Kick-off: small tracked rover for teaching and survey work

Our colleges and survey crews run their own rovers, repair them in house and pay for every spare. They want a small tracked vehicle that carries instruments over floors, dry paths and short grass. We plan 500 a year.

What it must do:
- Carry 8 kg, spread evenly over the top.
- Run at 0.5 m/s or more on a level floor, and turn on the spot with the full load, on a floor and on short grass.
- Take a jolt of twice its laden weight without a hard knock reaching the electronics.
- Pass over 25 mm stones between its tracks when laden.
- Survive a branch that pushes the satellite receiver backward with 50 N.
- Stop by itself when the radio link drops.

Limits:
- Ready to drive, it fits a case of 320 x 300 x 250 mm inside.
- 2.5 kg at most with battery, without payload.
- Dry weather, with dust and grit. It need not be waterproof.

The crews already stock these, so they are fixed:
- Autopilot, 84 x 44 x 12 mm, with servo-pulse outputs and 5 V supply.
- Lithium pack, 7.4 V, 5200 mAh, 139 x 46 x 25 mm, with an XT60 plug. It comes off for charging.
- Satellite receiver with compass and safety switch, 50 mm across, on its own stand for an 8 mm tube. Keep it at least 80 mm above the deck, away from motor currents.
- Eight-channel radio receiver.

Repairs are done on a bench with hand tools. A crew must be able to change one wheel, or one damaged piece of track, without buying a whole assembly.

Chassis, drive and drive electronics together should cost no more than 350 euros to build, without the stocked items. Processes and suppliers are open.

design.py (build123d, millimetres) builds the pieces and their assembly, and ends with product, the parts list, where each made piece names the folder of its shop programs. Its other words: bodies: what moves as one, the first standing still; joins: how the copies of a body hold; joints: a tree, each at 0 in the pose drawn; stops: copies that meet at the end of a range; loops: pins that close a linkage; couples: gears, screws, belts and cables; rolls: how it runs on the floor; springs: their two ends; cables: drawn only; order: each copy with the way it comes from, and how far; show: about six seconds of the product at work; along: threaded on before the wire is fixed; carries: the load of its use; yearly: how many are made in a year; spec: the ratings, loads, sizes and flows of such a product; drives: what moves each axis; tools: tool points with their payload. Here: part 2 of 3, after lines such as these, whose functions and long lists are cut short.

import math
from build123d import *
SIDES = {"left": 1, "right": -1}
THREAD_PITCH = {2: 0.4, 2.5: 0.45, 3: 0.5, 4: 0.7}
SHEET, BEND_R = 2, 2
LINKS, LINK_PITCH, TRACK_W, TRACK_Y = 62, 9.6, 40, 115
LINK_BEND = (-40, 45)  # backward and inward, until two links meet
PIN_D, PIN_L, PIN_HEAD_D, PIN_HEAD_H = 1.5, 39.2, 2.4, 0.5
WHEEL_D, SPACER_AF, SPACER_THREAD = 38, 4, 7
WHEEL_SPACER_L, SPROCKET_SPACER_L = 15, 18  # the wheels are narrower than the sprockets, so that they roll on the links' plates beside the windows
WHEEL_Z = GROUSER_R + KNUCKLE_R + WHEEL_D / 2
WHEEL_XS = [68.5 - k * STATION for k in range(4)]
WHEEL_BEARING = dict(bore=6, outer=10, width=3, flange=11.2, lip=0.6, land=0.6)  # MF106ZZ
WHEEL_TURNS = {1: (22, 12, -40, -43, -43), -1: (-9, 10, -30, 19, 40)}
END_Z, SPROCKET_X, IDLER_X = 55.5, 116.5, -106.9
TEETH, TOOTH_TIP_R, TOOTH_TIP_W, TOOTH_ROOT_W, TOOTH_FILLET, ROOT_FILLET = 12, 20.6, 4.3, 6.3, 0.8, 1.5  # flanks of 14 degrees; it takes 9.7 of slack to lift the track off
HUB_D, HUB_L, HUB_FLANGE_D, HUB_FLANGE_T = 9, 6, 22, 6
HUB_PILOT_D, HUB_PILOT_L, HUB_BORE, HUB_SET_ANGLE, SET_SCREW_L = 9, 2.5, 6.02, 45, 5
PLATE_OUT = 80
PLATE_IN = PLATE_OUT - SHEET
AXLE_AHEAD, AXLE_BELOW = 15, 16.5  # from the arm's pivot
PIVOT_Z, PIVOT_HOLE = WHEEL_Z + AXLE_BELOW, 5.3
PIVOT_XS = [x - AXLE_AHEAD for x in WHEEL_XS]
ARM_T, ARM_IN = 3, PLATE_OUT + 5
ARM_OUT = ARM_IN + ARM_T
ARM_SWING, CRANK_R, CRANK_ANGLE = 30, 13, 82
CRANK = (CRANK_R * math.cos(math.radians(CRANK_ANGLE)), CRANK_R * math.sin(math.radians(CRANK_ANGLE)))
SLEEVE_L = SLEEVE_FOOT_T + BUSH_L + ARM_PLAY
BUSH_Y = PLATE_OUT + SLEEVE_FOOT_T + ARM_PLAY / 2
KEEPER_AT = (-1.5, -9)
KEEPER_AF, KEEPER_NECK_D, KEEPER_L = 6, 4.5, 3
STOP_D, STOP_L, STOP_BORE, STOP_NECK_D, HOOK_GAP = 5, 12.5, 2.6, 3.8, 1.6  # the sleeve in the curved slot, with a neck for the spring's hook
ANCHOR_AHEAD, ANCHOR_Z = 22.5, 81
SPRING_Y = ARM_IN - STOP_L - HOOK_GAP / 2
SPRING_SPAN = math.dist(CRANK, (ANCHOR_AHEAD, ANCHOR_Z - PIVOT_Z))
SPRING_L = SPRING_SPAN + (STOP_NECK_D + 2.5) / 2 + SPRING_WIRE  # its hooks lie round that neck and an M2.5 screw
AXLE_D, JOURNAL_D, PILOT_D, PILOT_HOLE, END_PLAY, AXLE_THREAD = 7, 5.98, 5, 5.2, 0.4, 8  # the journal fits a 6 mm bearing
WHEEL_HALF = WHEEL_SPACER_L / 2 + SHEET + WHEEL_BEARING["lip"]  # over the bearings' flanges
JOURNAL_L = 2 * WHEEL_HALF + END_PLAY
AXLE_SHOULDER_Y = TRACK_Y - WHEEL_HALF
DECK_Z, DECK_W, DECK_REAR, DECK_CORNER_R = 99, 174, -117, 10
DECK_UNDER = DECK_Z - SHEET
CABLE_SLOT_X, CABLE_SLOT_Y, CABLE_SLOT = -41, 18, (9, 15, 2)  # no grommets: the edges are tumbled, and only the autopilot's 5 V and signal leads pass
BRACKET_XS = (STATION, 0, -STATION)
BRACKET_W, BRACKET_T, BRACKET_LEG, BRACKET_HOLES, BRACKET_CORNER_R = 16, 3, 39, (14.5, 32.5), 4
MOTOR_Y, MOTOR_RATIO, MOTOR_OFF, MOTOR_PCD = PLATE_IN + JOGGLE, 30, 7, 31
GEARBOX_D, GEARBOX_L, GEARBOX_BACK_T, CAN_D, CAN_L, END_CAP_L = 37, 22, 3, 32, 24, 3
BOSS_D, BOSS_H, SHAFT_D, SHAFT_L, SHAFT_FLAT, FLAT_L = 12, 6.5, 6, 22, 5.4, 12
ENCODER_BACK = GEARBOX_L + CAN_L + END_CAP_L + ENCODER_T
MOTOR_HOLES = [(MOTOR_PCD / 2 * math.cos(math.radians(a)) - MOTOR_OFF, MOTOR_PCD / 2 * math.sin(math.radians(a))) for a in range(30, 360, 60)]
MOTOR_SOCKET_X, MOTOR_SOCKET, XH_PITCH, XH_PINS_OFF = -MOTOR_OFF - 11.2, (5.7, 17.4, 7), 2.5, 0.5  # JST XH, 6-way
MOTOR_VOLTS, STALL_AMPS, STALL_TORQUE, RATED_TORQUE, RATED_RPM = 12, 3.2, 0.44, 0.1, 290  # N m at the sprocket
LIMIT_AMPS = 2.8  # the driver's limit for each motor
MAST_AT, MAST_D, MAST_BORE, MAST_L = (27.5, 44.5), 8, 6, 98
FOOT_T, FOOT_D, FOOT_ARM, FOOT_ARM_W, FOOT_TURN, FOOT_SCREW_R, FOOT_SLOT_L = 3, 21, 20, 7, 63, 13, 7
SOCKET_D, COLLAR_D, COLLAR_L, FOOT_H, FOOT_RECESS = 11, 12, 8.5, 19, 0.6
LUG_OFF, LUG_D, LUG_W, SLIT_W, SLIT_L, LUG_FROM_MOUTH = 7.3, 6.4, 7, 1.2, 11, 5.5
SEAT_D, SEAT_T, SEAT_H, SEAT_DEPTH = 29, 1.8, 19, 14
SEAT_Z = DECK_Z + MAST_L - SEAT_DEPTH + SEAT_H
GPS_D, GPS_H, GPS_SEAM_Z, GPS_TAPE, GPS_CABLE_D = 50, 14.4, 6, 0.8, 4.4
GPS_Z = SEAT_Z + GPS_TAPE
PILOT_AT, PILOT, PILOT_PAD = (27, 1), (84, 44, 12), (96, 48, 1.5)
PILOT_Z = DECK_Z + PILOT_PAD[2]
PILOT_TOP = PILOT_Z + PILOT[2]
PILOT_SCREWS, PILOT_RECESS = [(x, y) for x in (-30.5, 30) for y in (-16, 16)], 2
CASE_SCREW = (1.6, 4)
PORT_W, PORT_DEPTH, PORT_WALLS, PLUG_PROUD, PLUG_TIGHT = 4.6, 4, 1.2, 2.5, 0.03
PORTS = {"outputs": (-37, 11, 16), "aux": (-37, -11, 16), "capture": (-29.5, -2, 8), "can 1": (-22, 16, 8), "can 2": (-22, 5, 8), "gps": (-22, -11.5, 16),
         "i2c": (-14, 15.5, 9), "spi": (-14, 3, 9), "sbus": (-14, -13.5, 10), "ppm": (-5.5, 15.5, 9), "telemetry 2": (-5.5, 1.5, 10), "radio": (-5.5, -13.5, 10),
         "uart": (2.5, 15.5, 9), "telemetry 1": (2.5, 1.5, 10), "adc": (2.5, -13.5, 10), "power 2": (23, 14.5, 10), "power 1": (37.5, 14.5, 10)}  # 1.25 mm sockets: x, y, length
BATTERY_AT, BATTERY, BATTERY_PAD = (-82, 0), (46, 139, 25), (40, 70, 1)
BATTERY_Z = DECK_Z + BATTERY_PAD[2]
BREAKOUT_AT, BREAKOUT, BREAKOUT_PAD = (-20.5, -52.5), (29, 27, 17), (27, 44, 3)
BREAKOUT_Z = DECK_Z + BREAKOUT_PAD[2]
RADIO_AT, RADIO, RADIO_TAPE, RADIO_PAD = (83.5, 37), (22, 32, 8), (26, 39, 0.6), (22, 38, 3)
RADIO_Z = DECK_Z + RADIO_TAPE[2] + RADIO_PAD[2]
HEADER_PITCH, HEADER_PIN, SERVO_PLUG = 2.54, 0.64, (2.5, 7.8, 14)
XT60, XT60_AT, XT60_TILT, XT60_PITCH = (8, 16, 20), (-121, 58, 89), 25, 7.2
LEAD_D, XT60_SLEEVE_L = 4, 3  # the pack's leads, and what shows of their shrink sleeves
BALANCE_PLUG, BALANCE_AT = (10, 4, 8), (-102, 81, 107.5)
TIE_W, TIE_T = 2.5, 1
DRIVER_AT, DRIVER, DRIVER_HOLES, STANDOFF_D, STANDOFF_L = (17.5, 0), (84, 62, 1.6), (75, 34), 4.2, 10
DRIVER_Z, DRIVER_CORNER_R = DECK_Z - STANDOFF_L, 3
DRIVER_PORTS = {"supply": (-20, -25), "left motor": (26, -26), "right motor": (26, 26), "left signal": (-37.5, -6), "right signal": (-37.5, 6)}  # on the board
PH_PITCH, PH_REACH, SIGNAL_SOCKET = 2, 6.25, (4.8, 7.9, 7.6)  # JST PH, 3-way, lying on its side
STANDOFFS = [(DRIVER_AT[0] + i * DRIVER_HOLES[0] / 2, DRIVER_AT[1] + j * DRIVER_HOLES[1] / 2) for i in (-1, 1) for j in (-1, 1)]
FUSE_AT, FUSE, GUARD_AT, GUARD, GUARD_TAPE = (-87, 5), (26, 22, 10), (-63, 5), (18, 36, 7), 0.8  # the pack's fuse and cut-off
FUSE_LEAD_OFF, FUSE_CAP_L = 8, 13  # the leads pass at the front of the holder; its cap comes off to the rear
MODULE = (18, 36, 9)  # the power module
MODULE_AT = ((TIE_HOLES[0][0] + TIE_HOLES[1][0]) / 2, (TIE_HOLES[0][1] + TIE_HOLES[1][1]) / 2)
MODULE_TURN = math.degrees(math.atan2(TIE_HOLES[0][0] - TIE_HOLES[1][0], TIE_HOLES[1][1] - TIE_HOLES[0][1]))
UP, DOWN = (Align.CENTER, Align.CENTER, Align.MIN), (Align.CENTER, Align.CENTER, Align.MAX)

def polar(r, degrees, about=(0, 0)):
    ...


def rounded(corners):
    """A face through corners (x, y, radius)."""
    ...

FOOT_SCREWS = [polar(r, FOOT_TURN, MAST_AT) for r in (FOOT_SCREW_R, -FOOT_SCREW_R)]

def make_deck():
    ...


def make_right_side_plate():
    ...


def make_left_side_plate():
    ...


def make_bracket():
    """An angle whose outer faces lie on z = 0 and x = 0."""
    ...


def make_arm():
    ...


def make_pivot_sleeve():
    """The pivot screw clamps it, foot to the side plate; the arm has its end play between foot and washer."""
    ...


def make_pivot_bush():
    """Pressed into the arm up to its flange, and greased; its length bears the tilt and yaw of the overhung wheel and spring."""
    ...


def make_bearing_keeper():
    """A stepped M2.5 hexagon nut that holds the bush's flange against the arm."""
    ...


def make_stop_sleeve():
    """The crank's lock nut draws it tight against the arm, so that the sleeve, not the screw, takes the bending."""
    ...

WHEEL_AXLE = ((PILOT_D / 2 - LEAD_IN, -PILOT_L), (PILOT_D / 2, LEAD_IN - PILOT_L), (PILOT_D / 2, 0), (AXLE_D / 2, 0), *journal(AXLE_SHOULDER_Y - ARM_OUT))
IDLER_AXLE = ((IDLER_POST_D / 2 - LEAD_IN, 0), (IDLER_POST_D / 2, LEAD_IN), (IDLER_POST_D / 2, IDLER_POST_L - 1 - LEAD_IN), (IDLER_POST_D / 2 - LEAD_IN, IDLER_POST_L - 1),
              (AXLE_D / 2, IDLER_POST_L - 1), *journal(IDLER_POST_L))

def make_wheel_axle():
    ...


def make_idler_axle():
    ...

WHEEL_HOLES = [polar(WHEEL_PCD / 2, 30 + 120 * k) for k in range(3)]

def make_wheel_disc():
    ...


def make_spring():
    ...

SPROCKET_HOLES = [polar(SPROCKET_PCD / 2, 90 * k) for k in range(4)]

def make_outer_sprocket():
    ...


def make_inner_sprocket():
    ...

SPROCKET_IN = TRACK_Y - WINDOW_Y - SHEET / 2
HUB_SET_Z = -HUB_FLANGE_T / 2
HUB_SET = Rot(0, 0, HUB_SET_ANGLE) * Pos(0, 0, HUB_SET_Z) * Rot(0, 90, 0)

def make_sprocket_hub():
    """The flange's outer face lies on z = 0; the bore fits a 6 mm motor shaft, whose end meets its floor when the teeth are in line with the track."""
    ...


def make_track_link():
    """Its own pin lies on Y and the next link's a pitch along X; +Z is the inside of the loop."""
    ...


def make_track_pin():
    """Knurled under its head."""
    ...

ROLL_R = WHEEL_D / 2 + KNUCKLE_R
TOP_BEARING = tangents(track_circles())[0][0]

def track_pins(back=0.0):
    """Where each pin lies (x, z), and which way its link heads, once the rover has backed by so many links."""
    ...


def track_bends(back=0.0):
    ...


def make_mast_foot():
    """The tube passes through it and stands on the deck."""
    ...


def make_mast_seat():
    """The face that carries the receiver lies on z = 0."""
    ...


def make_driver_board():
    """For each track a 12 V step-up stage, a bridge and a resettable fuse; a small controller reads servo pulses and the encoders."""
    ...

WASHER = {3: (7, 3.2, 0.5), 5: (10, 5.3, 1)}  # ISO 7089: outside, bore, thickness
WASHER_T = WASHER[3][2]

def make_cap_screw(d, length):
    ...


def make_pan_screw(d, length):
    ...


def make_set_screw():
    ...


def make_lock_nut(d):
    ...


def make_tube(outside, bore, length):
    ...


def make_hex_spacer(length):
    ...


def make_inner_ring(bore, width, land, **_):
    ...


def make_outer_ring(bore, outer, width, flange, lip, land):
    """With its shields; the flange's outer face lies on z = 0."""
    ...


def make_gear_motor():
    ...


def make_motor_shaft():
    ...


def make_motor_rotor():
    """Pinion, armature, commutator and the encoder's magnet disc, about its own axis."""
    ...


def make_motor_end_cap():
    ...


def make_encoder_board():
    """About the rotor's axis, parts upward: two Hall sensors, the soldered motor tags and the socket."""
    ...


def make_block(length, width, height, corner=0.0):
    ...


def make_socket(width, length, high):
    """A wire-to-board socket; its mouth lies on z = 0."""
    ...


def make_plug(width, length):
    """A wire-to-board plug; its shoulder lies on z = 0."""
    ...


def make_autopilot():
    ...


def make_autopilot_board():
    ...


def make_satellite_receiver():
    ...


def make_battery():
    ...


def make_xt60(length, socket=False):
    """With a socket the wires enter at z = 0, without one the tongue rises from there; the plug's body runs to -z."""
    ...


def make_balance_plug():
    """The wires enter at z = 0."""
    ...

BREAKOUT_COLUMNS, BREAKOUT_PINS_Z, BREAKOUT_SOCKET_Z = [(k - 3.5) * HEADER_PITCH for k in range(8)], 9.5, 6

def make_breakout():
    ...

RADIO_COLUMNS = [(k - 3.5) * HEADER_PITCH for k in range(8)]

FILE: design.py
AERIAL, AERIAL_BOOT_D, AERIAL_BOOT_L = Location((-3, RADIO[1] / 2, RADIO[2] / 2), (-90, 0, 0)), 3.2, 6


def make_radio_receiver():
    width, length, high = RADIO  # over its clear shrink sleeve
    with BuildPart() as radio:
        extrude(Plane.YZ * rounded(((-length / 2, 0, 0), (length / 2, 0, 1), (length / 2, high - 1, 2), (4, high - 1, 8), (-6, high - 2, 6), (4 - length / 2, high, 1), (-length / 2, high, 0))),
                width / 2, both=True)
        with Locations(AERIAL):
            Cylinder(AERIAL_BOOT_D / 2, AERIAL_BOOT_L, align=UP)
        with Locations((width / 2, 6.5, 3.5)):  # status light
            Box(0.6, 3, 1.6)
    return radio.part


def make_radio_sleeve():
    """The loose end of the clear shrink sleeve, pinched flat round the aerial."""
    with BuildPart() as sleeve:
        with BuildSketch(Plane.YZ):
            with Locations((RADIO[1] / 2, RADIO[2] / 2)):
                Polygon((0, -3), (4, -0.5), (12, -0.3), (12, 0.3), (4, 0.5), (0, 2), align=None)
        extrude(amount=RADIO[0] / 2, both=True)
        with Locations(AERIAL):
            Hole(AERIAL_BOOT_D / 2)
    return sleeve.part


def make_radio_header():
    """Three rows of eight pins, pointing to -Y."""
    with BuildPart() as header:
        Box(8 * HEADER_PITCH, 0.5, 3 * HEADER_PITCH, align=(Align.CENTER, Align.MAX, Align.CENTER))
        with Locations([(x, 0, k * HEADER_PITCH) for x in RADIO_COLUMNS for k in (-1, 0, 1)]):
            Box(HEADER_PIN, 8, HEADER_PIN, align=(Align.CENTER, Align.MAX, Align.CENTER))
    return header.part


def make_servo_plug():
    """Its mouth lies on z = 0."""
    with BuildPart() as plug:
        Box(*SERVO_PLUG, align=UP)
        with GridLocations(0, HEADER_PITCH, 1, 3):
            Box(HEADER_PIN - PLUG_TIGHT, HEADER_PIN - PLUG_TIGHT, 8, align=UP, mode=Mode.SUBTRACT)
    return plug.part


def make_sleeved_module(size):
    """A board in shrink sleeve, hanging from z = 0."""
    with BuildPart() as module:
        Box(*size, align=DOWN)
        fillet(module.edges().filter_by(Axis.Y), 2)
    return module.part


def make_fuse_holder():
    """It hangs from z = 0, with its cap toward -X."""
    length, width, high = FUSE
    with BuildPart() as holder:
        with Locations((FUSE_CAP_L / 2, 0)):
            Box(length - FUSE_CAP_L, width, high, align=DOWN)
        with Locations(((FUSE_CAP_L - length) / 2, 0, -high / 2)):
            Box(FUSE_CAP_L, width - 5, high - 2)
        fillet(holder.edges().filter_by(Axis.X), 1.5)
    return holder.part


def make_cable_tie(length, height, corner):
    """Drawn shut round a section of that size in XY, with its head on +Y."""
    with BuildPart() as tie:
        with BuildSketch():
            RectangleRounded(length + 2 * TIE_T, height + 2 * TIE_T, corner + TIE_T)
            RectangleRounded(length, height, corner, mode=Mode.SUBTRACT)
        extrude(amount=TIE_W / 2, both=True)
        with Locations((0, height / 2 + TIE_T - 0.2)):
            Box(4.5, 3.6, 4.5, align=(Align.CENTER, Align.MIN, Align.CENTER))
    return tie.part


# ---- Places


def outward(s, x, y, z, turn=0.0):
    """On side s, with the piece's Z pointing away from the rover's middle and its X raised by turn."""
    return Pos(x, s * y, z) * Rot(0, -turn, 0) * Rot(-90 * s, 0, 0)


def inward(s, x, y, z, turn=0.0):
    return outward(-s, x, -y, z, turn)


def upright(s, x, y, z, thickness, turn=0.0):
    """A flat piece whose inner face lies at y, the same way round on both sides."""
    return outward(-1, x, -s * y - thickness * (s > 0), z, turn)


def flipped(x, y, z, turn=0.0):
    return Pos(x, y, z) * Rot(0, 0, turn) * Rot(180, 0, 0)


def round_about(x, z, points, turn):
    return [polar(math.hypot(*p), math.degrees(math.atan2(p[1], p[0])) + turn, (x, z)) for p in points]


SIGNS = tuple(SIDES.values())
ARMS = [(s, x) for s in SIGNS for x in PIVOT_XS]
WHEELS = [(s, x, WHEEL_Z, turn) for s in SIGNS for x, turn in zip(WHEEL_XS, WHEEL_TURNS[s])] + [(s, IDLER_X, END_Z, WHEEL_TURNS[s][-1]) for s in SIGNS]
WHEEL_POSTS = [(s, *p) for s, x, z, turn in WHEELS for p in round_about(x, z, WHEEL_HOLES, turn)]
SPROCKETS = [(s, TOP_BEARING - gaps * 360 / TEETH) for s, gaps in zip(SIGNS, (4, 3))]
SPROCKET_POSTS = [(s, *p) for s, turn in SPROCKETS for p in round_about(SPROCKET_X, END_Z, SPROCKET_HOLES, turn)]
DISC_IN, DISC_OUT = TRACK_Y - WHEEL_SPACER_L / 2 - SHEET, TRACK_Y + WHEEL_SPACER_L / 2 + SHEET  # the two outer faces of a wheel
SPROCKET_OUT = 2 * TRACK_Y - SPROCKET_IN
KEEPER_TURN = math.degrees(math.atan2(KEEPER_AT[1], KEEPER_AT[0])) + 30  # a flat toward the bush
HUBS = [outward(s, SPROCKET_X, SPROCKET_IN, END_Z, turn) for s, turn in SPROCKETS]
BRACKETS = [(s, x) for s in SIGNS for x in BRACKET_XS]
BRACKET_BOLTS = [(s, x, d) for s, x in BRACKETS for d in BRACKET_HOLES]
TRACK = [(s, *pin) for s in SIGNS for pin in track_pins()]
SPRING_ANGLE = math.degrees(math.atan2(ANCHOR_Z - PIVOT_Z - CRANK[1], ANCHOR_AHEAD - CRANK[0]))
ROTOR_X = SPROCKET_X - MOTOR_OFF
ENCODERS = [inward(s, ROTOR_X, MOTOR_Y - ENCODER_BACK, END_Z) for s in SIGNS]
FOOT, SEAT = Pos(*MAST_AT, DECK_Z) * Rot(0, 0, 90), Pos(*MAST_AT, SEAT_Z) * Rot(0, 0, 180)
CLAMPS = [FOOT * Pos(LUG_OFF, 0, FOOT_H - LUG_FROM_MOUTH) * Rot(-90, 0, 0), SEAT * Pos(LUG_OFF, 0, LUG_FROM_MOUTH - SEAT_H) * Rot(90, 0, 0)]
PLUGGED = {name: Pos(PILOT_AT[0] + x, PILOT_AT[1] + y, PILOT_TOP) for name, (x, y, _) in PORTS.items()}
BREAKOUT_FRONT = (BREAKOUT_AT[0] + BREAKOUT[0] / 2, BREAKOUT_AT[1], BREAKOUT_Z + BREAKOUT_SOCKET_Z)
SERVO_MOUTHS = [(BREAKOUT_AT[0] - BREAKOUT[0] / 2 + 6, BREAKOUT_AT[1] + BREAKOUT_COLUMNS[k], BREAKOUT_Z + BREAKOUT_PINS_Z) for k in (2, 0)]
RADIO_PINS = (RADIO_AT[0], RADIO_AT[1] - RADIO[1] / 2, RADIO_Z + RADIO[2] / 2)
RADIO_MOUTH = (RADIO_PINS[0] + RADIO_COLUMNS[0], RADIO_PINS[1] - 0.5, RADIO_PINS[2])
XT60_PLACE = Pos(*XT60_AT) * Rot(0, -XT60_TILT, 0)
BALANCE_PLACE = Pos(*BALANCE_AT) * Rot(0, -110, 0)
MODULE_PLACE = Pos(*MODULE_AT, DECK_UNDER) * Rot(0, 0, MODULE_TURN)
FUSE_PLACE, GUARD_PLACE = (Pos(*middle, DECK_UNDER - GUARD_TAPE) for middle in (FUSE_AT, GUARD_AT))
DRIVER_PLACE = flipped(*DRIVER_AT, DRIVER_Z)
ENCODER_PLUGS = [place * Pos(MOTOR_SOCKET_X + MOTOR_OFF, 0, MOTOR_SOCKET[2]) * Rot(0, 0, 180) for place in ENCODERS]
DRIVER_PLUGS = [DRIVER_PLACE * Pos(*DRIVER_PORTS[f"{side} motor"], DRIVER[2]) * Pos(0, -XH_PINS_OFF, MOTOR_SOCKET[2]) * Rot(0, 0, 90) for side in SIDES]
SIGNAL_PLUGS = [DRIVER_PLACE * Pos(*DRIVER_PORTS[f"{side} signal"], DRIVER[2]) * Pos(-PH_REACH, 0, SIGNAL_SOCKET[0] / 2) * Rot(0, -90, 0) for side in SIDES]
MAST_TIE_Z, MAST_TIE_TURN, MAST_CABLE_R = 121, 125, (SOCKET_D + GPS_CABLE_D) / 2 + 0.3
MAST_TIE_L = MAST_D / 2 + MAST_CABLE_R + GPS_CABLE_D / 2 + 0.5
HARNESS_TIE, HARNESS_D = (26, -54, 103.8), 7.5

if __name__ == "__main__":
    bracket, arm, pivot_sleeve, keeper, spring = make_bracket(), make_arm(), make_pivot_sleeve(), make_bearing_keeper(), make_spring()
    stop, pivot_bush, wheel_axle, idler_axle, disc, hub = make_stop_sleeve(), make_pivot_bush(), make_wheel_axle(), make_idler_axle(), make_wheel_disc(), make_sprocket_hub()
    inner_sprocket, outer_sprocket, link, pin = make_inner_sprocket(), make_outer_sprocket(), make_track_link(), make_track_pin()
    motor, shaft, rotor, end_cap, encoder = make_gear_motor(), make_motor_shaft(), make_motor_rotor(), make_motor_end_cap(), make_encoder_board()
    m4x12, m5x20, m25x12, m25x20, m2x10 = (make_cap_screw(*size) for size in ((4, 12), (5, 20), (2.5, 12), (2.5, 20), (2, 10)))
    pan25x6, pan25x10, pan25x12, pan3x5, pan3x6, pan3x8 = (make_pan_screw(*size) for size in ((2.5, 6), (2.5, 10), (2.5, 12), (3, 5), (3, 6), (3, 8)))
    lock5, lock4, lock25, lock2, set_screw = make_lock_nut(5), make_lock_nut(4), make_lock_nut(2.5), make_lock_nut(2), make_set_screw()
    washer, pivot_washer, standoff = make_tube(*WASHER[3]), make_tube(*WASHER[5]), make_tube(STANDOFF_D, 3, STANDOFF_L)
    wheel_spacer, sprocket_spacer = make_hex_spacer(WHEEL_SPACER_L), make_hex_spacer(SPROCKET_SPACER_L)
    wheel_inner, wheel_outer = make_inner_ring(**WHEEL_BEARING), make_outer_ring(**WHEEL_BEARING)
    wide_plug, narrow_plug, servo_plug = make_plug(PORT_W, PORTS["gps"][2]), make_plug(PORT_W, PORTS["radio"][2]), make_servo_plug()
    case_screw, lead_sleeve = make_pan_screw(*CASE_SCREW), make_tube(LEAD_D + 0.8, LEAD_D, XT60_SLEEVE_L)
    motor_plug, signal_plug, motor_socket, signal_socket = make_plug(*MOTOR_SOCKET[:2]), make_plug(*SIGNAL_SOCKET[:2]), make_socket(*MOTOR_SOCKET), make_socket(*SIGNAL_SOCKET)
    assembly = Compound(children=[
        Pos(0, 0, DECK_UNDER) * make_deck(),  # Deck-1
        upright(1, 0, PLATE_IN, 0, SHEET) * make_left_side_plate(),  # Left side plate-1
        upright(-1, 0, PLATE_IN, 0, SHEET) * make_right_side_plate(),  # Right side plate-1
        *[flipped(x, s * PLATE_IN, DECK_UNDER, 90 * s) * bracket for s, x in BRACKETS],  # Bracket
        *[Pos(x, s * (PLATE_IN - d), DECK_Z) * m4x12 for s, x, d in BRACKET_BOLTS],  # Deck screw
        *[flipped(x, s * (PLATE_IN - d), DECK_UNDER - BRACKET_T) * lock4 for s, x, d in BRACKET_BOLTS],  # Deck nut
        *[outward(s, x, PLATE_OUT, DECK_UNDER - d) * m4x12 for s, x, d in BRACKET_BOLTS],  # Side screw
        *[inward(s, x, PLATE_IN - BRACKET_T, DECK_UNDER - d) * lock4 for s, x, d in BRACKET_BOLTS],  # Side nut
        *[outward(s, SPROCKET_X, MOTOR_Y, END_Z) * motor for s in SIGNS],  # Gear motor
        *[place * Pos(0, 0, MOTOR_Y - SPROCKET_IN) * Rot(0, 0, HUB_SET_ANGLE) * shaft for place in HUBS],  # Motor shaft
        *[outward(s, ROTOR_X, MOTOR_Y, END_Z) * rotor for s in SIGNS],  # Motor rotor
        *[inward(s, ROTOR_X, MOTOR_Y - GEARBOX_L - CAN_L, END_Z) * end_cap for s in SIGNS],  # Motor end cap
        *[place * encoder for place in ENCODERS],  # Encoder board
        *[place * motor_plug for place in ENCODER_PLUGS + DRIVER_PLUGS],  # Motor plug
        *[outward(s, SPROCKET_X + x, MOTOR_Y + SHEET, END_Z + z) * pan3x5 for s in SIGNS for x, z in MOTOR_HOLES],  # Motor screw
        *[place * hub for place in HUBS],  # Sprocket hub
        *[place * HUB_SET * Pos(0, 0, SHAFT_FLAT - SHAFT_D / 2 + SET_SCREW_L) * set_screw for place in HUBS],  # Set screw
        *[upright(s, SPROCKET_X, SPROCKET_IN, END_Z, SHEET, turn) * inner_sprocket for s, turn in SPROCKETS],  # Inner sprocket
        *[upright(s, SPROCKET_X, SPROCKET_OUT - SHEET, END_Z, SHEET, turn) * outer_sprocket for s, turn in SPROCKETS],  # Outer sprocket
        *[outward(s, x, SPROCKET_IN + SHEET, z) * sprocket_spacer for s, x, z in SPROCKET_POSTS],  # Sprocket spacer
        *[inward(s, x, SPROCKET_IN - HUB_FLANGE_T, z) * pan25x12 for s, x, z in SPROCKET_POSTS],  # Hub screw
        *[outward(s, x, SPROCKET_OUT, z) * pan25x6 for s, x, z in SPROCKET_POSTS],  # Sprocket screw
        *[upright(s, x, ARM_IN, PIVOT_Z, ARM_T) * arm for s, x in ARMS],  # Arm
        *[outward(s, x, BUSH_Y, PIVOT_Z) * pivot_bush for s, x in ARMS],  # Pivot bush
        *[inward(s, x, PLATE_IN, PIVOT_Z) * m5x20 for s, x in ARMS],  # Pivot screw
        *[outward(s, x, PLATE_OUT, PIVOT_Z) * pivot_sleeve for s, x in ARMS],  # Pivot sleeve
        *[outward(s, x, PLATE_OUT + SLEEVE_L, PIVOT_Z) * pivot_washer for s, x in ARMS],  # Pivot washer
        *[outward(s, x, PLATE_OUT + SLEEVE_L + WASHER[5][2], PIVOT_Z, 30) * lock5 for s, x in ARMS],  # Pivot nut
        *[outward(s, x + KEEPER_AT[0], ARM_IN - KEEPER_L, PIVOT_Z + KEEPER_AT[1], KEEPER_TURN) * keeper for s, x in ARMS],  # Bearing keeper
        *[outward(s, x + KEEPER_AT[0], ARM_OUT, PIVOT_Z + KEEPER_AT[1]) * pan25x6 for s, x in ARMS],  # Keeper screw
        *[outward(s, x + CRANK[0], ARM_OUT, PIVOT_Z + CRANK[1]) * m25x20 for s, x in ARMS],  # Crank screw
        *[inward(s, x + CRANK[0], ARM_IN, PIVOT_Z + CRANK[1]) * stop for s, x in ARMS],  # Stop sleeve
        *[inward(s, x + CRANK[0], SPRING_Y - HOOK_GAP / 2, PIVOT_Z + CRANK[1]) * lock25 for s, x in ARMS],  # Crank nut
        *[outward(s, x + ANCHOR_AHEAD, PLATE_OUT, ANCHOR_Z) * m25x12 for s, x in ARMS],  # Anchor screw
        *[inward(s, x + ANCHOR_AHEAD, PLATE_IN, ANCHOR_Z) * lock25 for s, x in ARMS],  # Anchor nut
        *[inward(s, x + ANCHOR_AHEAD, SPRING_Y - HOOK_GAP / 2, ANCHOR_Z) * lock25 for s, x in ARMS],  # Hook nut
        *[Pos(x + CRANK[0], s * SPRING_Y, PIVOT_Z + CRANK[1]) * Rot(0, 90 - SPRING_ANGLE, 0) * Pos(0, 0, (SPRING_SPAN - SPRING_L) / 2) * spring for s, x in ARMS],  # Spring
        *[outward(s, x + AXLE_AHEAD, ARM_OUT, WHEEL_Z) * wheel_axle for s, x in ARMS],  # Wheel axle
        *[outward(s, IDLER_X, PLATE_OUT, END_Z) * idler_axle for s in SIGNS],  # Idler axle
        *[inward(s, x, ARM_IN if z < END_Z else PLATE_IN, z) * washer for s, x, z, _ in WHEELS],  # Root washer
        *[inward(s, x + AXLE_AHEAD, ARM_IN - WASHER_T, WHEEL_Z) * pan3x6 for s, x in ARMS],  # Root screw
        *[inward(s, IDLER_X, PLATE_IN - WASHER_T, END_Z) * pan3x8 for s in SIGNS],  # Idler screw
        *[outward(s, x, AXLE_SHOULDER_Y + JOURNAL_L, z) * washer for s, x, z, _ in WHEELS],  # Axle washer
        *[outward(s, x, AXLE_SHOULDER_Y + JOURNAL_L + WASHER_T, z) * pan3x6 for s, x, z, _ in WHEELS],  # Axle screw
        *[upright(s, x, y, z, SHEET, turn) * disc for s, x, z, turn in WHEELS for y in (DISC_IN, DISC_OUT - SHEET)],  # Wheel disc
        *[way(s, x, TRACK_Y + k * WHEEL_HALF, z) * wheel_inner for s, x, z, _ in WHEELS for way, k in ((outward, -1), (inward, 1))],  # Wheel bearing inner ring
        *[way(s, x, TRACK_Y + k * WHEEL_HALF, z) * wheel_outer for s, x, z, _ in WHEELS for way, k in ((outward, -1), (inward, 1))],  # Wheel bearing outer ring
        *[outward(s, x, DISC_IN + SHEET, z) * wheel_spacer for s, x, z in WHEEL_POSTS],  # Wheel spacer
        *[inward(s, x, DISC_IN, z) * pan25x6 for s, x, z in WHEEL_POSTS],  # Inner disc screw
        *[outward(s, x, DISC_OUT, z) * pan25x6 for s, x, z in WHEEL_POSTS],  # Outer disc screw
        *[Pos(x, s * TRACK_Y, z) * Rot(0, -heading, 0) * link for s, x, z, heading in TRACK],  # Track link
        *[outward(s, x, TRACK_Y + PIN_L / 2, z) * pin for s, x, z, _ in TRACK],  # Track pin
        *[flipped(x, y, DECK_Z) * standoff for x, y in STANDOFFS],  # Standoff
        DRIVER_PLACE * make_driver_board(),  # Driver board-1
        *[flipped(x, y, DRIVER_Z - DRIVER[2]) * pan3x6 for x, y in STANDOFFS],  # Board screw
        *[place * motor_socket for place in DRIVER_PLUGS],  # Motor socket
        *[place * signal_socket for place in SIGNAL_PLUGS],  # Signal socket
        *[place * signal_plug for place in SIGNAL_PLUGS],  # Signal plug
        MODULE_PLACE * make_sleeved_module(MODULE),  # Power module-1
        MODULE_PLACE * Pos(0, 0, (SHEET - MODULE[2]) / 2) * Rot(0, 90, 0) * Rot(0, 0, -90) * make_cable_tie(MODULE[1], MODULE[2] + SHEET, 0.1),  # Module tie-1
        FUSE_PLACE * Pos(FUSE_CAP_L / 2, 0) * make_block(FUSE[0] - FUSE_CAP_L, FUSE[1] - 3, GUARD_TAPE),  # Fuse tape-1
        FUSE_PLACE * make_fuse_holder(),  # Fuse holder-1
        GUARD_PLACE * make_block(GUARD[0] - 4, GUARD[1], GUARD_TAPE),  # Guard tape-1
        GUARD_PLACE * make_sleeved_module(GUARD),  # Battery guard-1
        FOOT * make_mast_foot(),  # Mast foot-1
        *[Pos(x, y, DECK_Z + FOOT_T - FOOT_RECESS) * pan25x10 for x, y in FOOT_SCREWS],  # Foot screw
        *[flipped(x, y, DECK_UNDER) * lock25 for x, y in FOOT_SCREWS],  # Foot nut
        Pos(*MAST_AT, DECK_Z) * make_tube(MAST_D, MAST_BORE, MAST_L),  # Mast-1
        SEAT * make_mast_seat(),  # Mast seat-1
        *[place * Pos(0, 0, LUG_W / 2) * m2x10 for place in CLAMPS],  # Clamp screw
        *[place * flipped(0, 0, -LUG_W / 2, 30) * lock2 for place in CLAMPS],  # Clamp nut
        Pos(*MAST_AT, SEAT_Z) * make_tube(SEAT_D - 2, 4, GPS_TAPE),  # Receiver tape-1
        Pos(*MAST_AT, GPS_Z) * make_satellite_receiver(),  # Satellite receiver-1
        Pos(*polar((MAST_TIE_L - MAST_D) / 2, MAST_TIE_TURN, MAST_AT), MAST_TIE_Z) * Rot(0, 0, MAST_TIE_TURN) * make_cable_tie(MAST_TIE_L, MAST_D, MAST_D / 2 - 0.05),  # Mast tie-1
        Pos(*HARNESS_TIE) * Rot(90, 0, 0) * make_cable_tie(HARNESS_D, HARNESS_D, HARNESS_D / 2 - 0.05),  # Harness tie-1
        Pos(PILOT_AT[0] - 6, PILOT_AT[1], DECK_Z) * make_block(*PILOT_PAD, 2),  # Autopilot pad-1
        Pos(*PILOT_AT, PILOT_Z) * make_autopilot(),  # Autopilot-1
        Pos(*PILOT_AT, PILOT_Z) * make_autopilot_board(),  # Autopilot board-1
        *[Pos(*PILOT_AT, PILOT_TOP - PILOT_RECESS) * Pos(x, y) * case_screw for x, y in PILOT_SCREWS],  # Autopilot screw
        *[place * wide_plug for place in (PLUGGED["outputs"], PLUGGED["gps"], Pos(*BREAKOUT_FRONT) * Rot(0, 90, 0) * Rot(0, 0, 180))],  # Ten-way plug
        *[PLUGGED[name] * Rot(0, 0, 180) * narrow_plug for name in ("radio", "power 1")],  # Six-way plug
        Pos(BREAKOUT_AT[0] - 3, BREAKOUT_AT[1] - 5, DECK_Z) * make_block(*BREAKOUT_PAD),  # Breakout pad-1
        Pos(*BREAKOUT_AT, BREAKOUT_Z) * make_breakout(),  # Breakout box-1
        Pos(RADIO_AT[0] + 2.5, RADIO_AT[1] - 8.5, DECK_Z) * make_block(*RADIO_TAPE),  # Radio tape-1
        Pos(RADIO_AT[0], RADIO_AT[1] - 3, DECK_Z + RADIO_TAPE[2]) * make_block(*RADIO_PAD, 1),  # Radio pad-1
        Pos(*RADIO_AT, RADIO_Z) * make_radio_receiver(),  # Radio receiver-1
        Pos(*RADIO_AT, RADIO_Z) * make_radio_sleeve(),  # Radio sleeve-1
        Pos(*RADIO_PINS) * make_radio_header(),  # Radio header-1
        *[place * servo_plug for place in [Pos(*p) * Rot(0, -90, 0) * Rot(0, 0, 90) for p in SERVO_MOUTHS] + [Pos(*RADIO_MOUTH) * Rot(90, 0, 0)]],  # Servo plug
        Pos(*BATTERY_AT, DECK_Z) * make_block(*BATTERY_PAD),  # Battery pad-1
        Pos(*BATTERY_AT, BATTERY_Z) * make_battery(),  # Battery-1
        XT60_PLACE * make_xt60(XT60[2], True),  # Battery plug-1
        XT60_PLACE * Pos(0, XT60_PITCH / 2) * lead_sleeve,  # Plus sleeve-1
        XT60_PLACE * Pos(0, -XT60_PITCH / 2) * lead_sleeve,  # Minus sleeve-1
        XT60_PLACE * Pos(0, 0, -XT60[2]) * make_xt60(4),  # Supply plug-1
        BALANCE_PLACE * make_balance_plug(),  # Balance plug-1
    ])


# ---- The product


def nth(k, *names, each=1):
    """The copies of these pieces that belong to the k-th wheel, arm or side, counted from 0."""
    return [f"{name}-{k * each + i + 1}" for name in names for i in range(each)]


def first(count, name):
    return nth(0, name, each=count)


def made(name, material, finish, **more):
    return {name: {"folder": name.lower().replace(" ", "_"), "material": material, "finish": finish, **more}}


def bought(what, *names, **more):
    return {name: {"bought": what, **more} for name in names}


def tapped(d, start, end):
    return {"male": False, "d": d, "pitch": THREAD_PITCH[d], "from": list(start), "to": list(end)}


def axle_threads(outside):
    return [tapped(3, (0, 0, z), (0, 0, z + k * AXLE_THREAD)) for z, k in ((outside[0][1], 1), (outside[-1][1], -1))]


def hex_spacer(name, length):
    return bought(f"hexagon standoff M2.5 x {length}, female-female, {SPACER_AF} across flats, brass", name, finish="brass", material="brass C360",
                  threads=[tapped(2.5, (0, 0, z), (0, 0, z + k * SPACER_THREAD)) for z, k in ((0, 1), (length, -1))])


ALLOY, SILVER, BRIGHT, BLACK = "aluminium 5052-H32", "aluminium", "stainless steel", "black plastic"
MOTOR_NAME = "gear motor 37 mm, 12 V, 365 rpm, 3.2 A stall, spur gearbox 30:1, Hall encoder"
PILOT_NAME, RADIO_NAME, XT60_NAME = "autopilot Pixhawk 4, 5 V", "radio receiver 2.4 GHz, 8 channels, 5 V", "plug XT60 female, 30 A"
FASTENERS = {
    "ISO4762 M4x12": ("Deck screw", "Side screw"), "ISO10511 M4": ("Deck nut", "Side nut"), "ISO4762 M5x20": ("Pivot screw",), "ISO7089 M5": ("Pivot washer",), "ISO7040 M5": ("Pivot nut",),
    "ISO4762 M2.5x20": ("Crank screw",), "ISO4762 M2.5x12": ("Anchor screw",), "ISO10511 M2.5": ("Crank nut", "Hook nut", "Anchor nut", "Foot nut"),
    "ISO4762 M2x10": ("Clamp screw",), "ISO10511 M2": ("Clamp nut",), "ISO4026 M3x5": ("Set screw",), "STANDOFF M3x10": ("Standoff",), "ISO7089 M3": ("Root washer", "Axle washer"),
    "ISO7045 M2.5x6": ("Sprocket screw", "Keeper screw", "Inner disc screw", "Outer disc screw"), "ISO7045 M2.5x10": ("Foot screw",), "ISO7045 M2.5x12": ("Hub screw",),
    "ISO7045 M3x5": ("Motor screw",), "ISO7045 M3x6": ("Root screw", "Axle screw", "Board screw"), "ISO7045 M3x8": ("Idler screw",),
}
CONNECTORS = {
    "Motor plug": "plug JST XH, 6-way, 3 A", "Motor socket": "board socket JST XH, 6-way, upright, 3 A", "Signal plug": "plug JST PH, 3-way, 2 A",
    "Signal socket": "board socket JST PH, 3-way, side entry, 2 A", "Ten-way plug": "plug JST GH, 10-way, 1 A", "Six-way plug": "plug JST GH, 6-way, 1 A", "Balance plug": "plug JST XH, 3-way, 3 A",
}
PIECES = {
    **made("Deck", ALLOY, SILVER), **made("Left side plate", ALLOY, SILVER), **made("Right side plate", ALLOY, SILVER), **made("Bracket", ALLOY, SILVER),
    **made("Arm", "stainless steel 304", BRIGHT, threads=[tapped(2.5, (*CRANK, ARM_T), (*CRANK, 0))]),

    **made("Pivot sleeve", "stainless steel 303", BRIGHT), **made("Stop sleeve", "stainless steel 303", BRIGHT), **made("Pivot bush", "phosphor bronze", "bronze"),
    **made("Bearing keeper", "stainless steel 303", BRIGHT, threads=[tapped(2.5, (0, 0, KEEPER_L), (0, 0, 0))]),
    **made("Spring", "stainless steel 304", BRIGHT),
    **made("Wheel axle", "stainless steel 303", BRIGHT, threads=axle_threads(WHEEL_AXLE)),
    **made("Idler axle", "stainless steel 303", BRIGHT, threads=axle_threads(IDLER_AXLE)),
    **made("Wheel disc", ALLOY, SILVER), **made("Inner sprocket", ALLOY, SILVER), **made("Outer sprocket", ALLOY, SILVER),
    **made("Sprocket hub", "stainless steel 303", BRIGHT, threads=[tapped(3, *[(*polar(d / 2, HUB_SET_ANGLE), HUB_SET_Z) for d in (HUB_FLANGE_D, HUB_BORE)])]),
    **made("Track link", "acetal (POM)", BLACK), **made("Track pin", "stainless steel 304", BRIGHT),
    **made("Driver board", "FR4", "red plastic"),
    **{name: {"bought": size, "finish": BRIGHT} for size, names in FASTENERS.items() for name in names},
    **hex_spacer("Wheel spacer", WHEEL_SPACER_L), **hex_spacer("Sprocket spacer", SPROCKET_SPACER_L),
    **bought("flanged ball bearing MF106ZZ, 6 x 10 x 3", "Wheel bearing inner ring", "Wheel bearing outer ring", finish="steel", material="bearing steel 100Cr6"),
    **bought(MOTOR_NAME, "Gear motor", finish="zinc steel", material="steel DC01", grams=130, threads=[tapped(3, (*p, 0), (*p, -4)) for p in MOTOR_HOLES]),
    **bought(MOTOR_NAME, "Motor shaft", finish="steel", material="steel C45", grams=8.5),
    **bought(MOTOR_NAME, "Motor rotor", finish=BLACK, material="electrical steel M400-50A", grams=40),
    **bought(MOTOR_NAME, "Motor end cap", finish=BLACK, material="PA6-GF30", grams=5),
    **bought(MOTOR_NAME, "Encoder board", finish="#0b7a45 plastic", material="FR4", grams=4),
    **{name: {"bought": what, "finish": "white plastic", "material": "PA6"} for name, what in CONNECTORS.items()},
    **bought("servo plug, 3-way, 3 A", "Servo plug", finish=BLACK, material="PA6"),
    **bought(XT60_NAME, "Battery plug", finish="#f2c500 plastic", material="PA6", grams=4),
    **bought(XT60_NAME, "Plus sleeve", finish="#e5322a plastic", material="PVC"), **bought(XT60_NAME, "Minus sleeve", finish=BLACK, material="PVC"),
    **bought("plug XT60 male, 30 A", "Supply plug", finish=BLACK, material="PA6", grams=3),
    # Foot, tube and seat are the stand that is sold for the satellite receiver
    **bought("GPS mast foot for 8 mm tube, anodised aluminium", "Mast foot", finish="#1c1c1e paint", material="aluminium 6061-T6"),
    **bought("GPS mast seat for 8 mm tube, nylon", "Mast seat", finish=BLACK, material="PA6"),
    **bought("carbon fibre tube 8 x 6 x 98", "Mast", finish="#2b2b2d plastic", material="carbon fibre", grams=3.3),
    **bought("satellite receiver M10 with compass and safety switch, 5 V 0.2 A", "Satellite receiver", finish="#26282b plastic", material="ABS", grams=32),
    **bought(PILOT_NAME, "Autopilot", finish=BLACK, material="ABS", grams=17.5), **bought(PILOT_NAME, "Autopilot board", finish="#eee3c2 plastic", material="FR4", grams=15.8),
    **bought(PILOT_NAME, "Autopilot screw", finish="nickel", material="steel C45"),
    **bought("servo output breakout, 8 channels, in its case", "Breakout box", finish="#2e3033 plastic", material="ABS", grams=9),
    **bought(RADIO_NAME, "Radio receiver", finish="#2a2730 plastic", material="PC", grams=6), **bought(RADIO_NAME, "Radio header", finish="nickel", material="brass C260", grams=1),
    **bought(RADIO_NAME, "Radio sleeve", finish="clear", material="PVC"),
    **bought("power module PM02, 7 to 51 V in, 5.2 V 3 A out, with current sensor", "Power module", finish=BLACK, material="FR4", grams=20),
    **bought("in-line fuse holder with mini blade fuse 15 A", "Fuse holder", finish=BLACK, material="PVC", grams=6),
    **bought("battery protection module 2S, in-line, cuts off under 7.0 V and over 20 A", "Battery guard", finish=BLACK, material="FR4", grams=8),
    **bought("lithium polymer battery 2S 7.4 V 5200 mAh, hard case", "Battery", finish="#6b7075 plastic", material="ABS", grams=270),
    **bought("hook-and-loop tape, self-adhesive", "Autopilot pad", "Breakout pad", "Radio pad", "Battery pad", finish="black fabric", material="fabric"),
    **bought("double-sided foam tape", "Radio tape", "Fuse tape", "Guard tape", finish="white plastic", material="foam"),
    **bought("double-sided foam disc", "Receiver tape", finish="black rubber", material="foam"),
    **bought("cable tie 2.5 x 160, nylon, 80 N", "Module tie", finish=BLACK, material="PA6", flexible=True),
    **bought("cable tie 2.5 x 100, nylon, 80 N", "Mast tie", "Harness tie", finish=BLACK, material="PA6", flexible=True),
}

BODIES, JOINTS, STOPS, LOOPS, COUPLES, SPRINGS, DRIVES = {"frame": ["Deck-1"]}, [], [], [], [], [], []
ARM_NAMES = [f"{side} arm {k + 1}" for side in SIDES for k in range(len(PIVOT_XS))]
WHEEL_NAMES = [name.replace("arm", "wheel") for name in ARM_NAMES] + [f"{side} idler" for side in SIDES]
PLATES = {1: "Left side plate-1", -1: "Right side plate-1"}
MOTOR_PARTS = ("Gear motor", "Motor shaft", "Motor rotor", "Motor end cap", "Encoder board")
LAST_PIN, SLACK_PINS = (LINKS + 1) // 2, (11, 53)
RESTING_BENDS = track_bends()


def raised(degrees):
    """The direction that is raised so far from +X toward +Z."""
    x, z = polar(1, degrees)
    return [x, 0, z]


def hinge(name, on, moves, at, axis=1, **more):
    JOINTS.append({"name": name, "type": "hinge", "on": on, "moves": moves, "at": list(at), "axis": [0, axis, 0], **more})


for k, (name, (s, x)) in enumerate(zip(ARM_NAMES, ARMS)):
    BODIES[name] = nth(k, "Arm", "Pivot bush", "Bearing keeper", "Keeper screw", "Crank screw", "Stop sleeve", "Crank nut", "Wheel axle", "Root washer",
                       "Root screw", "Axle washer", "Axle screw") + nth(k, "Wheel bearing inner ring", each=2)
    hinge(name, "frame", name, (x, s * ARM_IN, PIVOT_Z), -1, range=[0, ARM_SWING])
    STOPS += [{"joint": name, "at": end, "between": [*nth(k, "Stop sleeve"), PLATES[s]]} for end in (0, ARM_SWING)]
    SPRINGS.append({"copy": f"Spring-{k + 1}", "from": ["frame", [x + ANCHOR_AHEAD, s * SPRING_Y, ANCHOR_Z]], "to": [name, [x + CRANK[0], s * SPRING_Y, PIVOT_Z + CRANK[1]]]})

for k, (name, (s, x, z, _)) in enumerate(zip(WHEEL_NAMES, WHEELS)):
    BODIES[name] = nth(k, "Wheel disc", "Wheel bearing outer ring", each=2) + nth(k, "Wheel spacer", "Inner disc screw", "Outer disc screw", each=3)
    hinge(name, ARM_NAMES[k] if k < len(ARMS) else "frame", name, (x, s * TRACK_Y, z))

for k, (side, s) in enumerate(SIDES.items()):
    sprocket, rotor_body = f"{side} sprocket", f"{side} rotor"
    BODIES[sprocket] = nth(k, "Motor shaft", "Sprocket hub", "Set screw", "Inner sprocket", "Outer sprocket") + nth(k, "Sprocket spacer", "Hub screw", "Sprocket screw", each=4)
    BODIES[rotor_body] = nth(k, "Motor rotor")
    hinge(sprocket, "frame", sprocket, (SPROCKET_X, s * TRACK_Y, END_Z))
    hinge(rotor_body, "frame", rotor_body, (ROTOR_X, s * (MOTOR_Y - GEARBOX_L), END_Z))
    DRIVES.append({"joint": sprocket, "by": nth(k, "Gear motor", "Motor shaft"), "rated": RATED_TORQUE, "peak": round(STALL_TORQUE * LIMIT_AMPS / STALL_AMPS, 2), "speed": RATED_RPM * 6})
    COUPLES.append({"follows": rotor_body, "drive": sprocket, "ratio": MOTOR_RATIO, "between": nth(k, "Motor rotor", "Motor shaft"), "unit": True})
    links, pins = [f"{side} link {i + 1}" for i in range(LINKS)], [(x, s * TRACK_Y, z) for x, z, _ in track_pins()]
    BODIES.update({name: nth(k * LINKS + i, "Track link", "Track pin") for i, name in enumerate(links)})
    JOINTS.append({"name": f"{side} track", "type": "slide", "on": "frame", "moves": links[0], "at": list(pins[0]), "axis": raised(TOP_BEARING - 90)})
    COUPLES.append({"follows": f"{side} track", "drive": sprocket, "ratio": LINK_PITCH * TEETH / 360, "between": [f"Track link-{k * LINKS + 1}", f"Outer sprocket-{k + 1}"]})
    for i in (*range(1, LAST_PIN), 0, *range(LINKS - 1, LAST_PIN, -1)):
        on, moves, axis = (links[i - 1], links[i], -1) if 0 < i < LAST_PIN else (links[i], links[i - 1], 1)
        hinge(f"{side} pin {i + 1}", on, moves, pins[i], axis, range=[end - RESTING_BENDS[i] for end in LINK_BEND], limp=True)
    LOOPS.append({"between": links[LAST_PIN - 1:LAST_PIN + 1], "at": list(pins[LAST_PIN]), "axis": [0, 1, 0]})

PRESSED = ((2 * LINKS, "Track pin", "Track link"), (2 * len(WHEELS), "Wheel bearing outer ring", "Wheel disc"), (len(ARMS), "Pivot bush", "Arm"),
           (2, "Motor plug", "Encoder board"), (2, "Signal plug", "Signal socket"), (1, "Supply plug", "Battery plug"))
SOCKETS = nth(0, "Motor socket", "Signal socket", each=2)
JOINS = [[a, b, "press"] for count, one, other in PRESSED for a, b in zip(first(count, one), first(count, other))]
JOINS += [[a, b, "press"] for a, b in zip(nth(1, "Motor plug", each=2), SOCKETS)] + [[socket, "Driver board-1", "solder"] for socket in SOCKETS]
JOINS += [[copy, "Deck-1", "press"] for copy in first(len(STANDOFFS), "Standoff")]
JOINS += [[plug, "Autopilot board-1", "press"] for plug in first(2, "Ten-way plug") + first(2, "Six-way plug")]
JOINS += [[plug, "Breakout box-1", "press"] for plug in ["Ten-way plug-3"] + first(2, "Servo plug")] + [["Servo plug-3", "Radio header-1", "press"]]
STACKS = (("Deck", "Autopilot pad", "Autopilot"), ("Deck", "Breakout pad", "Breakout box"), ("Deck", "Radio tape", "Radio pad", "Radio receiver"), ("Deck", "Battery pad", "Battery"),
          ("Mast seat", "Receiver tape", "Satellite receiver"), ("Deck", "Fuse tape", "Fuse holder"), ("Deck", "Guard tape", "Battery guard"))
JOINS += [[f"{b}-1", f"{a}-1", "glue"] for stack in STACKS for a, b in zip(stack, stack[1:])]
JOINS += [["Mast-1", "Mast foot-1", "clamp"], ["Mast-1", "Mast seat-1", "clamp"], ["Module tie-1", "Deck-1", "tie"], ["Module tie-1", "Power module-1", "tie"], ["Mast tie-1", "Mast-1", "tie"]]

ABOVE, BELOW = (0, 0, 1), (0, 0, -1)


def put(copies, way=None, travel=15):
    return {"put": copies, **({"from": list(way), "travel": travel} if way else {})}


def group(name, steps, way, travel):
    return [{"group": name, "steps": steps}, put([f"@{name}"], way, travel)]


def arm_steps(k, out, back):
    return [put(nth(k, "Arm")), put(nth(k, "Pivot bush"), back), put(nth(k, "Bearing keeper"), back), put(nth(k, "Keeper screw", "Crank screw"), out, 25),
            put(nth(k, "Wheel axle"), out), put(nth(k, "Root washer"), back), put(nth(k, "Root screw", "Stop sleeve"), back, 20)]


def wheel_steps(k, out, back):
    """The outer disc is screwed on last, with both bearings on the axle, which brings their seats into line."""
    inner, outer = ([put(nth(2 * k + i, "Wheel disc")), put(nth(2 * k + i, "Wheel bearing outer ring", "Wheel bearing inner ring"), way)] for i, way in enumerate((back, out)))
    inner += [put(nth(k, "Wheel spacer", each=3), out), put(nth(k, "Inner disc screw", each=3), back)]
    return [*group(f"{WHEEL_NAMES[k]} inner half", inner, out, 30), *group(f"{WHEEL_NAMES[k]} outer half", outer, out, 15), put(nth(k, "Outer disc screw", each=3), out),
            put(nth(k, "Axle washer"), out), put(nth(k, "Axle screw"), out)]


def sprocket_steps(k, out, back):
    return [put(nth(k, "Sprocket hub")), put(nth(k, "Inner sprocket"), out), put(nth(k, "Sprocket spacer", each=4), out), put(nth(k, "Hub screw", each=4), back),
            put(nth(k, "Outer sprocket"), out), put(nth(k, "Sprocket screw", each=4), out)]


def side_steps(k, side, s):
    """The side plate gets its motor, arms, springs, wheels and sprocket on the bench; the track goes on last."""
    out, back, arms, idler = (0, s, 0), (0, -s, 0), len(PIVOT_XS), len(ARMS) + k
    steps = [put([PLATES[s]]), put(nth(k, *MOTOR_PARTS), back, 30), put(nth(k, "Motor screw", each=6), out), put(nth(k, "Idler axle"), out), put(nth(idler, "Root washer"), back),
             put(nth(k, "Idler screw") + nth(k, "Pivot screw", each=arms), back, 25), put(nth(k, "Pivot sleeve", "Anchor screw", each=arms), out, 20), put(nth(k, "Anchor nut", each=arms), back)]
    for i in range(k * arms, (k + 1) * arms):
        steps += group(ARM_NAMES[i], arm_steps(i, out, back), out, 25)
    steps += [put(nth(k, "Pivot washer", each=arms), out), put(nth(k, "Pivot nut", each=arms), out), put(nth(k, "Spring", each=arms), back), put(nth(k, "Crank nut", "Hook nut", each=arms), back)]
    for i in (*range(k * arms, (k + 1) * arms), idler):
        steps += wheel_steps(i, out, back)
    steps += [*group(f"{side} sprocket", sprocket_steps(k, out, back), out, 20), put(nth(k, "Set screw"), (HUBS[k] * HUB_SET).z_axis.direction, 9)]
    bolts = len(BRACKET_BOLTS) // 2
    steps = [*group(f"{side} side", steps, out, 70), put(nth(k, "Side screw", each=bolts), out), put(nth(k, "Side nut", each=bolts), back), put(nth(k, "Motor plug"), back, 8)]
    for i, (_, _, heading) in enumerate(track_pins()):
        steps.append(put(nth(k * LINKS + i, "Track link"), raised(heading - 90), 12))
    return steps + [put(nth(k, "Track pin", each=LINKS), out, 45)]


ORDER = [put(["Deck-1"]), put(first(4, "Standoff"), ABOVE), put(first(len(BRACKETS), "Bracket"), BELOW), put(first(len(BRACKET_BOLTS), "Deck screw"), ABOVE),
         put(first(len(BRACKET_BOLTS), "Deck nut"), BELOW), put(["Mast foot-1"], ABOVE), put(first(2, "Foot screw"), ABOVE), put(first(2, "Foot nut"), BELOW),
         *group("driver", [put(["Driver board-1"]), put(SOCKETS, BELOW)], BELOW, 40), put(first(4, "Board screw"), BELOW), put(["Power module-1"], BELOW, 40),
         {"put": ["Module tie-1"], "in_place": "tied"}, put(nth(0, "Fuse tape", "Guard tape"), BELOW), put(nth(0, "Fuse holder", "Battery guard"), BELOW),
         put(nth(1, "Motor plug", each=2), BELOW), put(first(2, "Signal plug"), (-1, 0, 0), 6),
         *[step for k, (side, s) in enumerate(SIDES.items()) for step in side_steps(k, side, s)],
         put(["Mast-1"], ABOVE, 25), put(["Mast seat-1"], ABOVE, 20),
         *[step for k, place in enumerate(CLAMPS) for step in (put(nth(k, "Clamp screw"), place.z_axis.direction), put(nth(k, "Clamp nut"), -place.z_axis.direction, 6))],
         put(nth(0, "Autopilot pad", "Breakout pad", "Radio tape", "Battery pad", "Receiver tape"), ABOVE), put(["Radio pad-1"], ABOVE),
         put(nth(0, "Autopilot", "Autopilot board") + first(4, "Autopilot screw"), ABOVE), put(nth(0, "Radio receiver", "Radio header", "Radio sleeve"), ABOVE), put(nth(0, "Breakout box", "Satellite receiver"), ABOVE),
         put(first(2, "Ten-way plug") + first(2, "Six-way plug"), ABOVE), put(["Ten-way plug-3"], (1, 0, 0), 8), put(first(2, "Servo plug"), (-1, 0, 0), 10), put(["Servo plug-3"], (0, -1, 0), 10),
         {"put": nth(0, "Mast tie", "Harness tie"), "in_place": "tied"}, put(["Supply plug-1"], (-1, 0, 0)), put(nth(0, "Battery", "Balance plug"), ABOVE, 30),
         put(nth(0, "Battery plug", "Plus sleeve", "Minus sleeve"), XT60_PLACE.z_axis.direction, 9)]


def rolled(links):
    travel, bends = -links * LINK_PITCH, track_bends(links)
    move = {"roll": travel, **{name: math.degrees(travel / (ROLL_R if "idler" in name else WHEEL_D / 2)) for name in WHEEL_NAMES}}
    for side in SIDES:
        move[f"{side} sprocket"] = -links * 360 / TEETH
        move.update({f"{side} pin {i + 1}": round(bends[i] - RESTING_BENDS[i], 3) for i in range(LINKS) if i not in (LAST_PIN, *SLACK_PINS)})
    return {"move": move, "seconds": 0.06, "steady": True}


SHOW = [rolled(k / 3) for k in (*range(1, 3 * TEETH + 1), *range(3 * TEETH - 1, -1, -1))]
SHOW += [{"move": {name: ARM_SWING * (i % len(PIVOT_XS) == k) for i, name in enumerate(ARM_NAMES)}, "seconds": 0.35} for k in range(len(PIVOT_XS) + 1)]


WIRE_COLOURS = {"black": "#1c1c1e", "red": "#e5322a", "white": "#f2f2f2", "yellow": "#f2d024", "green": "#1e9e50", "blue": "#2458c8"}


def tidy(vector):
    return [round(v, 2) for v in vector]


def lead(d, colours, start, heading, *points, arriving, twist=0.0, rows=(None, None)):
    """Wires bundled round one smooth path, twisted by degrees a millimetre; at an end that has a row (the step from contact to contact) they fan out into it."""
    path = Edge.make_spline([Vector(p) for p in (start, *points)], tangents=[Vector(heading).normalized(), Vector(arriving).normalized()], scale=False)
    steps, count = round(path.length / 4), len(colours)
    spread = 0 if count == 1 else 0.52 * d / math.sin(math.pi / count)
    wires = [[] for _ in colours]
    for i in range(steps + 1):
        frame, along = path.location_at(i / steps, frame_method=FrameMethod.CORRECTED), path.length * i / steps
        for k, wire in enumerate(wires):
            point = (frame * Pos(*polar(spread, 360 * k / count + twist * along))).position
            for row, near in zip(rows, (along, path.length - along)):
                if row and near < 16:
                    point += (frame.position + Vector(row) * (k - (count - 1) / 2) - point) * math.cos(math.pi * near / 32) ** 2
            wire.append(point)
    return [{"d": d, "finish": f"{WIRE_COLOURS[colour]} plastic", "through": [["frame", tidy(p), tidy((wire[min(i + 1, steps)] - wire[max(i - 1, 0)]).normalized())] for i, p in enumerate(wire)]}
            for colour, wire in zip(colours, wires)]


def at(place, x=0.0, y=0.0, z=0.0):
    return (place * Pos(x, y, z)).position


XT60_AXIS, TERMINAL = XT60_PLACE.z_axis.direction, at(DRIVER_PLACE, *DRIVER_PORTS["supply"], DRIVER[2] + 3)
BATTERY_END, BATTERY_TOP = BATTERY_AT[1] + BATTERY[1] / 2 - 8, BATTERY_Z + BATTERY[2]
SERVO_COLOURS, GH_ROW, UP_ROW = ("white", "red", "black"), (0, 1.25, 0), (0, 0, HEADER_PITCH)
CABLES = [
    *lead(GPS_CABLE_D, ["black"], (MAST_AT[0] - GPS_D / 2 - 4, MAST_AT[1], GPS_Z + GPS_H / 2), (-1, 0, -0.3), (-8, 46, 198), (7, 54, 167), (23, 56, 141),
          (*polar(MAST_CABLE_R, MAST_TIE_TURN, MAST_AT), MAST_TIE_Z), (14, 48, 109), (-6, 36, 104), (-29, 19, 114), (-18, -5, 128), (-2, -10.5, 129), at(PLUGGED["gps"], z=PLUG_PROUD), arriving=BELOW),
    *lead(LEAD_D, ["red"], (-73.5, BATTERY_END, BATTERY_TOP - 3.5), (0, 1, 0), (-79, 76, 122.5), (-96, 79, 122), (-115, 74, 112), (-123, 66, 100), at(XT60_PLACE, y=XT60_PITCH / 2), arriving=-XT60_AXIS),
    *lead(LEAD_D, ["black"], (-68.5, BATTERY_END, BATTERY_TOP - 2.5), (0, 1, 0.4), (-76, 74, 127.5), (-94, 75, 126), (-115, 68, 114), (-123.5, 58, 101), at(XT60_PLACE, y=-XT60_PITCH / 2), arriving=-XT60_AXIS),
    *lead(1.4, ["red", "white", "black"], (-95, BATTERY_END, BATTERY_TOP - 4), (0.3, 1, 0), (-89, 70.5, 121), (-81, 74, 116), (-87, 80, 110), at(BALANCE_PLACE), arriving=BALANCE_PLACE.z_axis.direction,
          rows=(None, BALANCE_PLACE.x_axis.direction * -2.5)),
    *lead(2.4, ["red"], at(XT60_PLACE, y=2.5, z=-XT60[2] - 4), -XT60_AXIS, (-98, 59, 61), (-84, 48, 70), (-79.5, 32, 86), at(FUSE_PLACE, FUSE_LEAD_OFF, FUSE[1] / 2, -FUSE[2] / 2), arriving=(0, -1, 0)),
    *lead(2.4, ["red"], at(FUSE_PLACE, FUSE_LEAD_OFF, -FUSE[1] / 2, -FUSE[2] / 2), (0, -1, 0), (-79.5, -17, 91), (-76, -25, 92), (-68, -27.5, 92), (-61.5, -22, 92.5),
          at(GUARD_PLACE, 2.5, -GUARD[1] / 2, -GUARD[2] / 2), arriving=(0, 1, 0)),
    *lead(2.4, ["black"], at(XT60_PLACE, y=-2.5, z=-XT60[2] - 4), -XT60_AXIS, (-99, 53, 61), (-88, 40, 70), (-84, 12, 82.5), (-85, -14, 83), (-81, -26, 84), (-72, -28, 86), (-66, -22, 89.5),
          at(GUARD_PLACE, -2.5, -GUARD[1] / 2, -GUARD[2] / 2), arriving=(0, 1, 0)),
    *[wire for colour, y in (("red", -2.5), ("black", 2.5)) for wire in (
        *lead(2.4, [colour], at(GUARD_PLACE, -y, GUARD[1] / 2, -GUARD[2] / 2), (0, 1, 0), (-60 - y, 39 + y / 2, 87), (-47, 49 + y, 82), at(MODULE_PLACE, -MODULE[0] / 2, y, -6), arriving=(1, 0.2, 0.5)),
        *lead(2.4, [colour], at(MODULE_PLACE, MODULE[0] / 2, y, -6), (1, 0, -0.6), (y - 1, 48 + y / 2, 84), TERMINAL + (y, 4, 0), arriving=(0, -1, 0)))],
    *lead(0.9, ["red"] * 2 + ["black"] * 4, at(MODULE_PLACE, -4.5, -MODULE[1] / 2, -5), (0, -1, 0), (-27, 25, 92), (-35.5, 22, 92.5), (CABLE_SLOT_X + 1.5, CABLE_SLOT_Y + 3, DECK_Z), (-33, 24, 103),
          (-8, 26, 104), (18, 25.5, 109), (40, 24, 114.5), (54, 18.5, 116), (61.5, 16, 118.5), at(PLUGGED["power 1"], z=PLUG_PROUD), arriving=(0.3, 0, -1), twist=4, rows=(None, GH_ROW)),
    *lead(0.9, ["red"] + ["black"] * 9, at(PLUGGED["outputs"], z=PLUG_PROUD), (0.3, 0, 1), (-2, 7, 124), (11, -5, 127), (21, -19, 121), (23, -39, 107), Vector(HARNESS_TIE) - (1.4, 0, 0), (20, -71, 103.5), (10, -70, 105),
          (4, -58, 107.5), Vector(BREAKOUT_FRONT) + (PLUG_PROUD, 0, 0), arriving=(-1, 0.2, 0), twist=3, rows=(-Vector(GH_ROW), GH_ROW)),
    *lead(1.2, ["yellow", "red", "black"], at(PLUGGED["radio"], z=PLUG_PROUD), ABOVE, (25, -20, 122), (27, -39, 107.5), Vector(HARNESS_TIE) + (2, 0, 0), (33, -62, 103), (45, -54, 105),
          (56, -40, 103), (69, -25, 103), (74, -8, 105),
          Vector(RADIO_MOUTH) - (0, SERVO_PLUG[2], 0), arriving=(0, 1, 0), twist=16, rows=(GH_ROW, UP_ROW)),
    *[wire for mouth, plug, s in zip(SERVO_MOUTHS, SIGNAL_PLUGS, SIGNS) for wire in lead(
        1.3, SERVO_COLOURS, Vector(mouth) - (SERVO_PLUG[2], 0, 0), (-1, 0, 0), (-52 + 2 * s, -49, 111), (-50 + 2 * s, -33, 110), *[(-43, -7, 109), (-42, 9, 107)] * (s > 0),
        (CABLE_SLOT_X - 1, s * (CABLE_SLOT_Y - 2), DECK_Z), (-40, s * 12, 88), at(plug, z=PLUG_PROUD), arriving=(1, 0, 0), twist=2, rows=(UP_ROW, (0, PH_PITCH, 0)))],
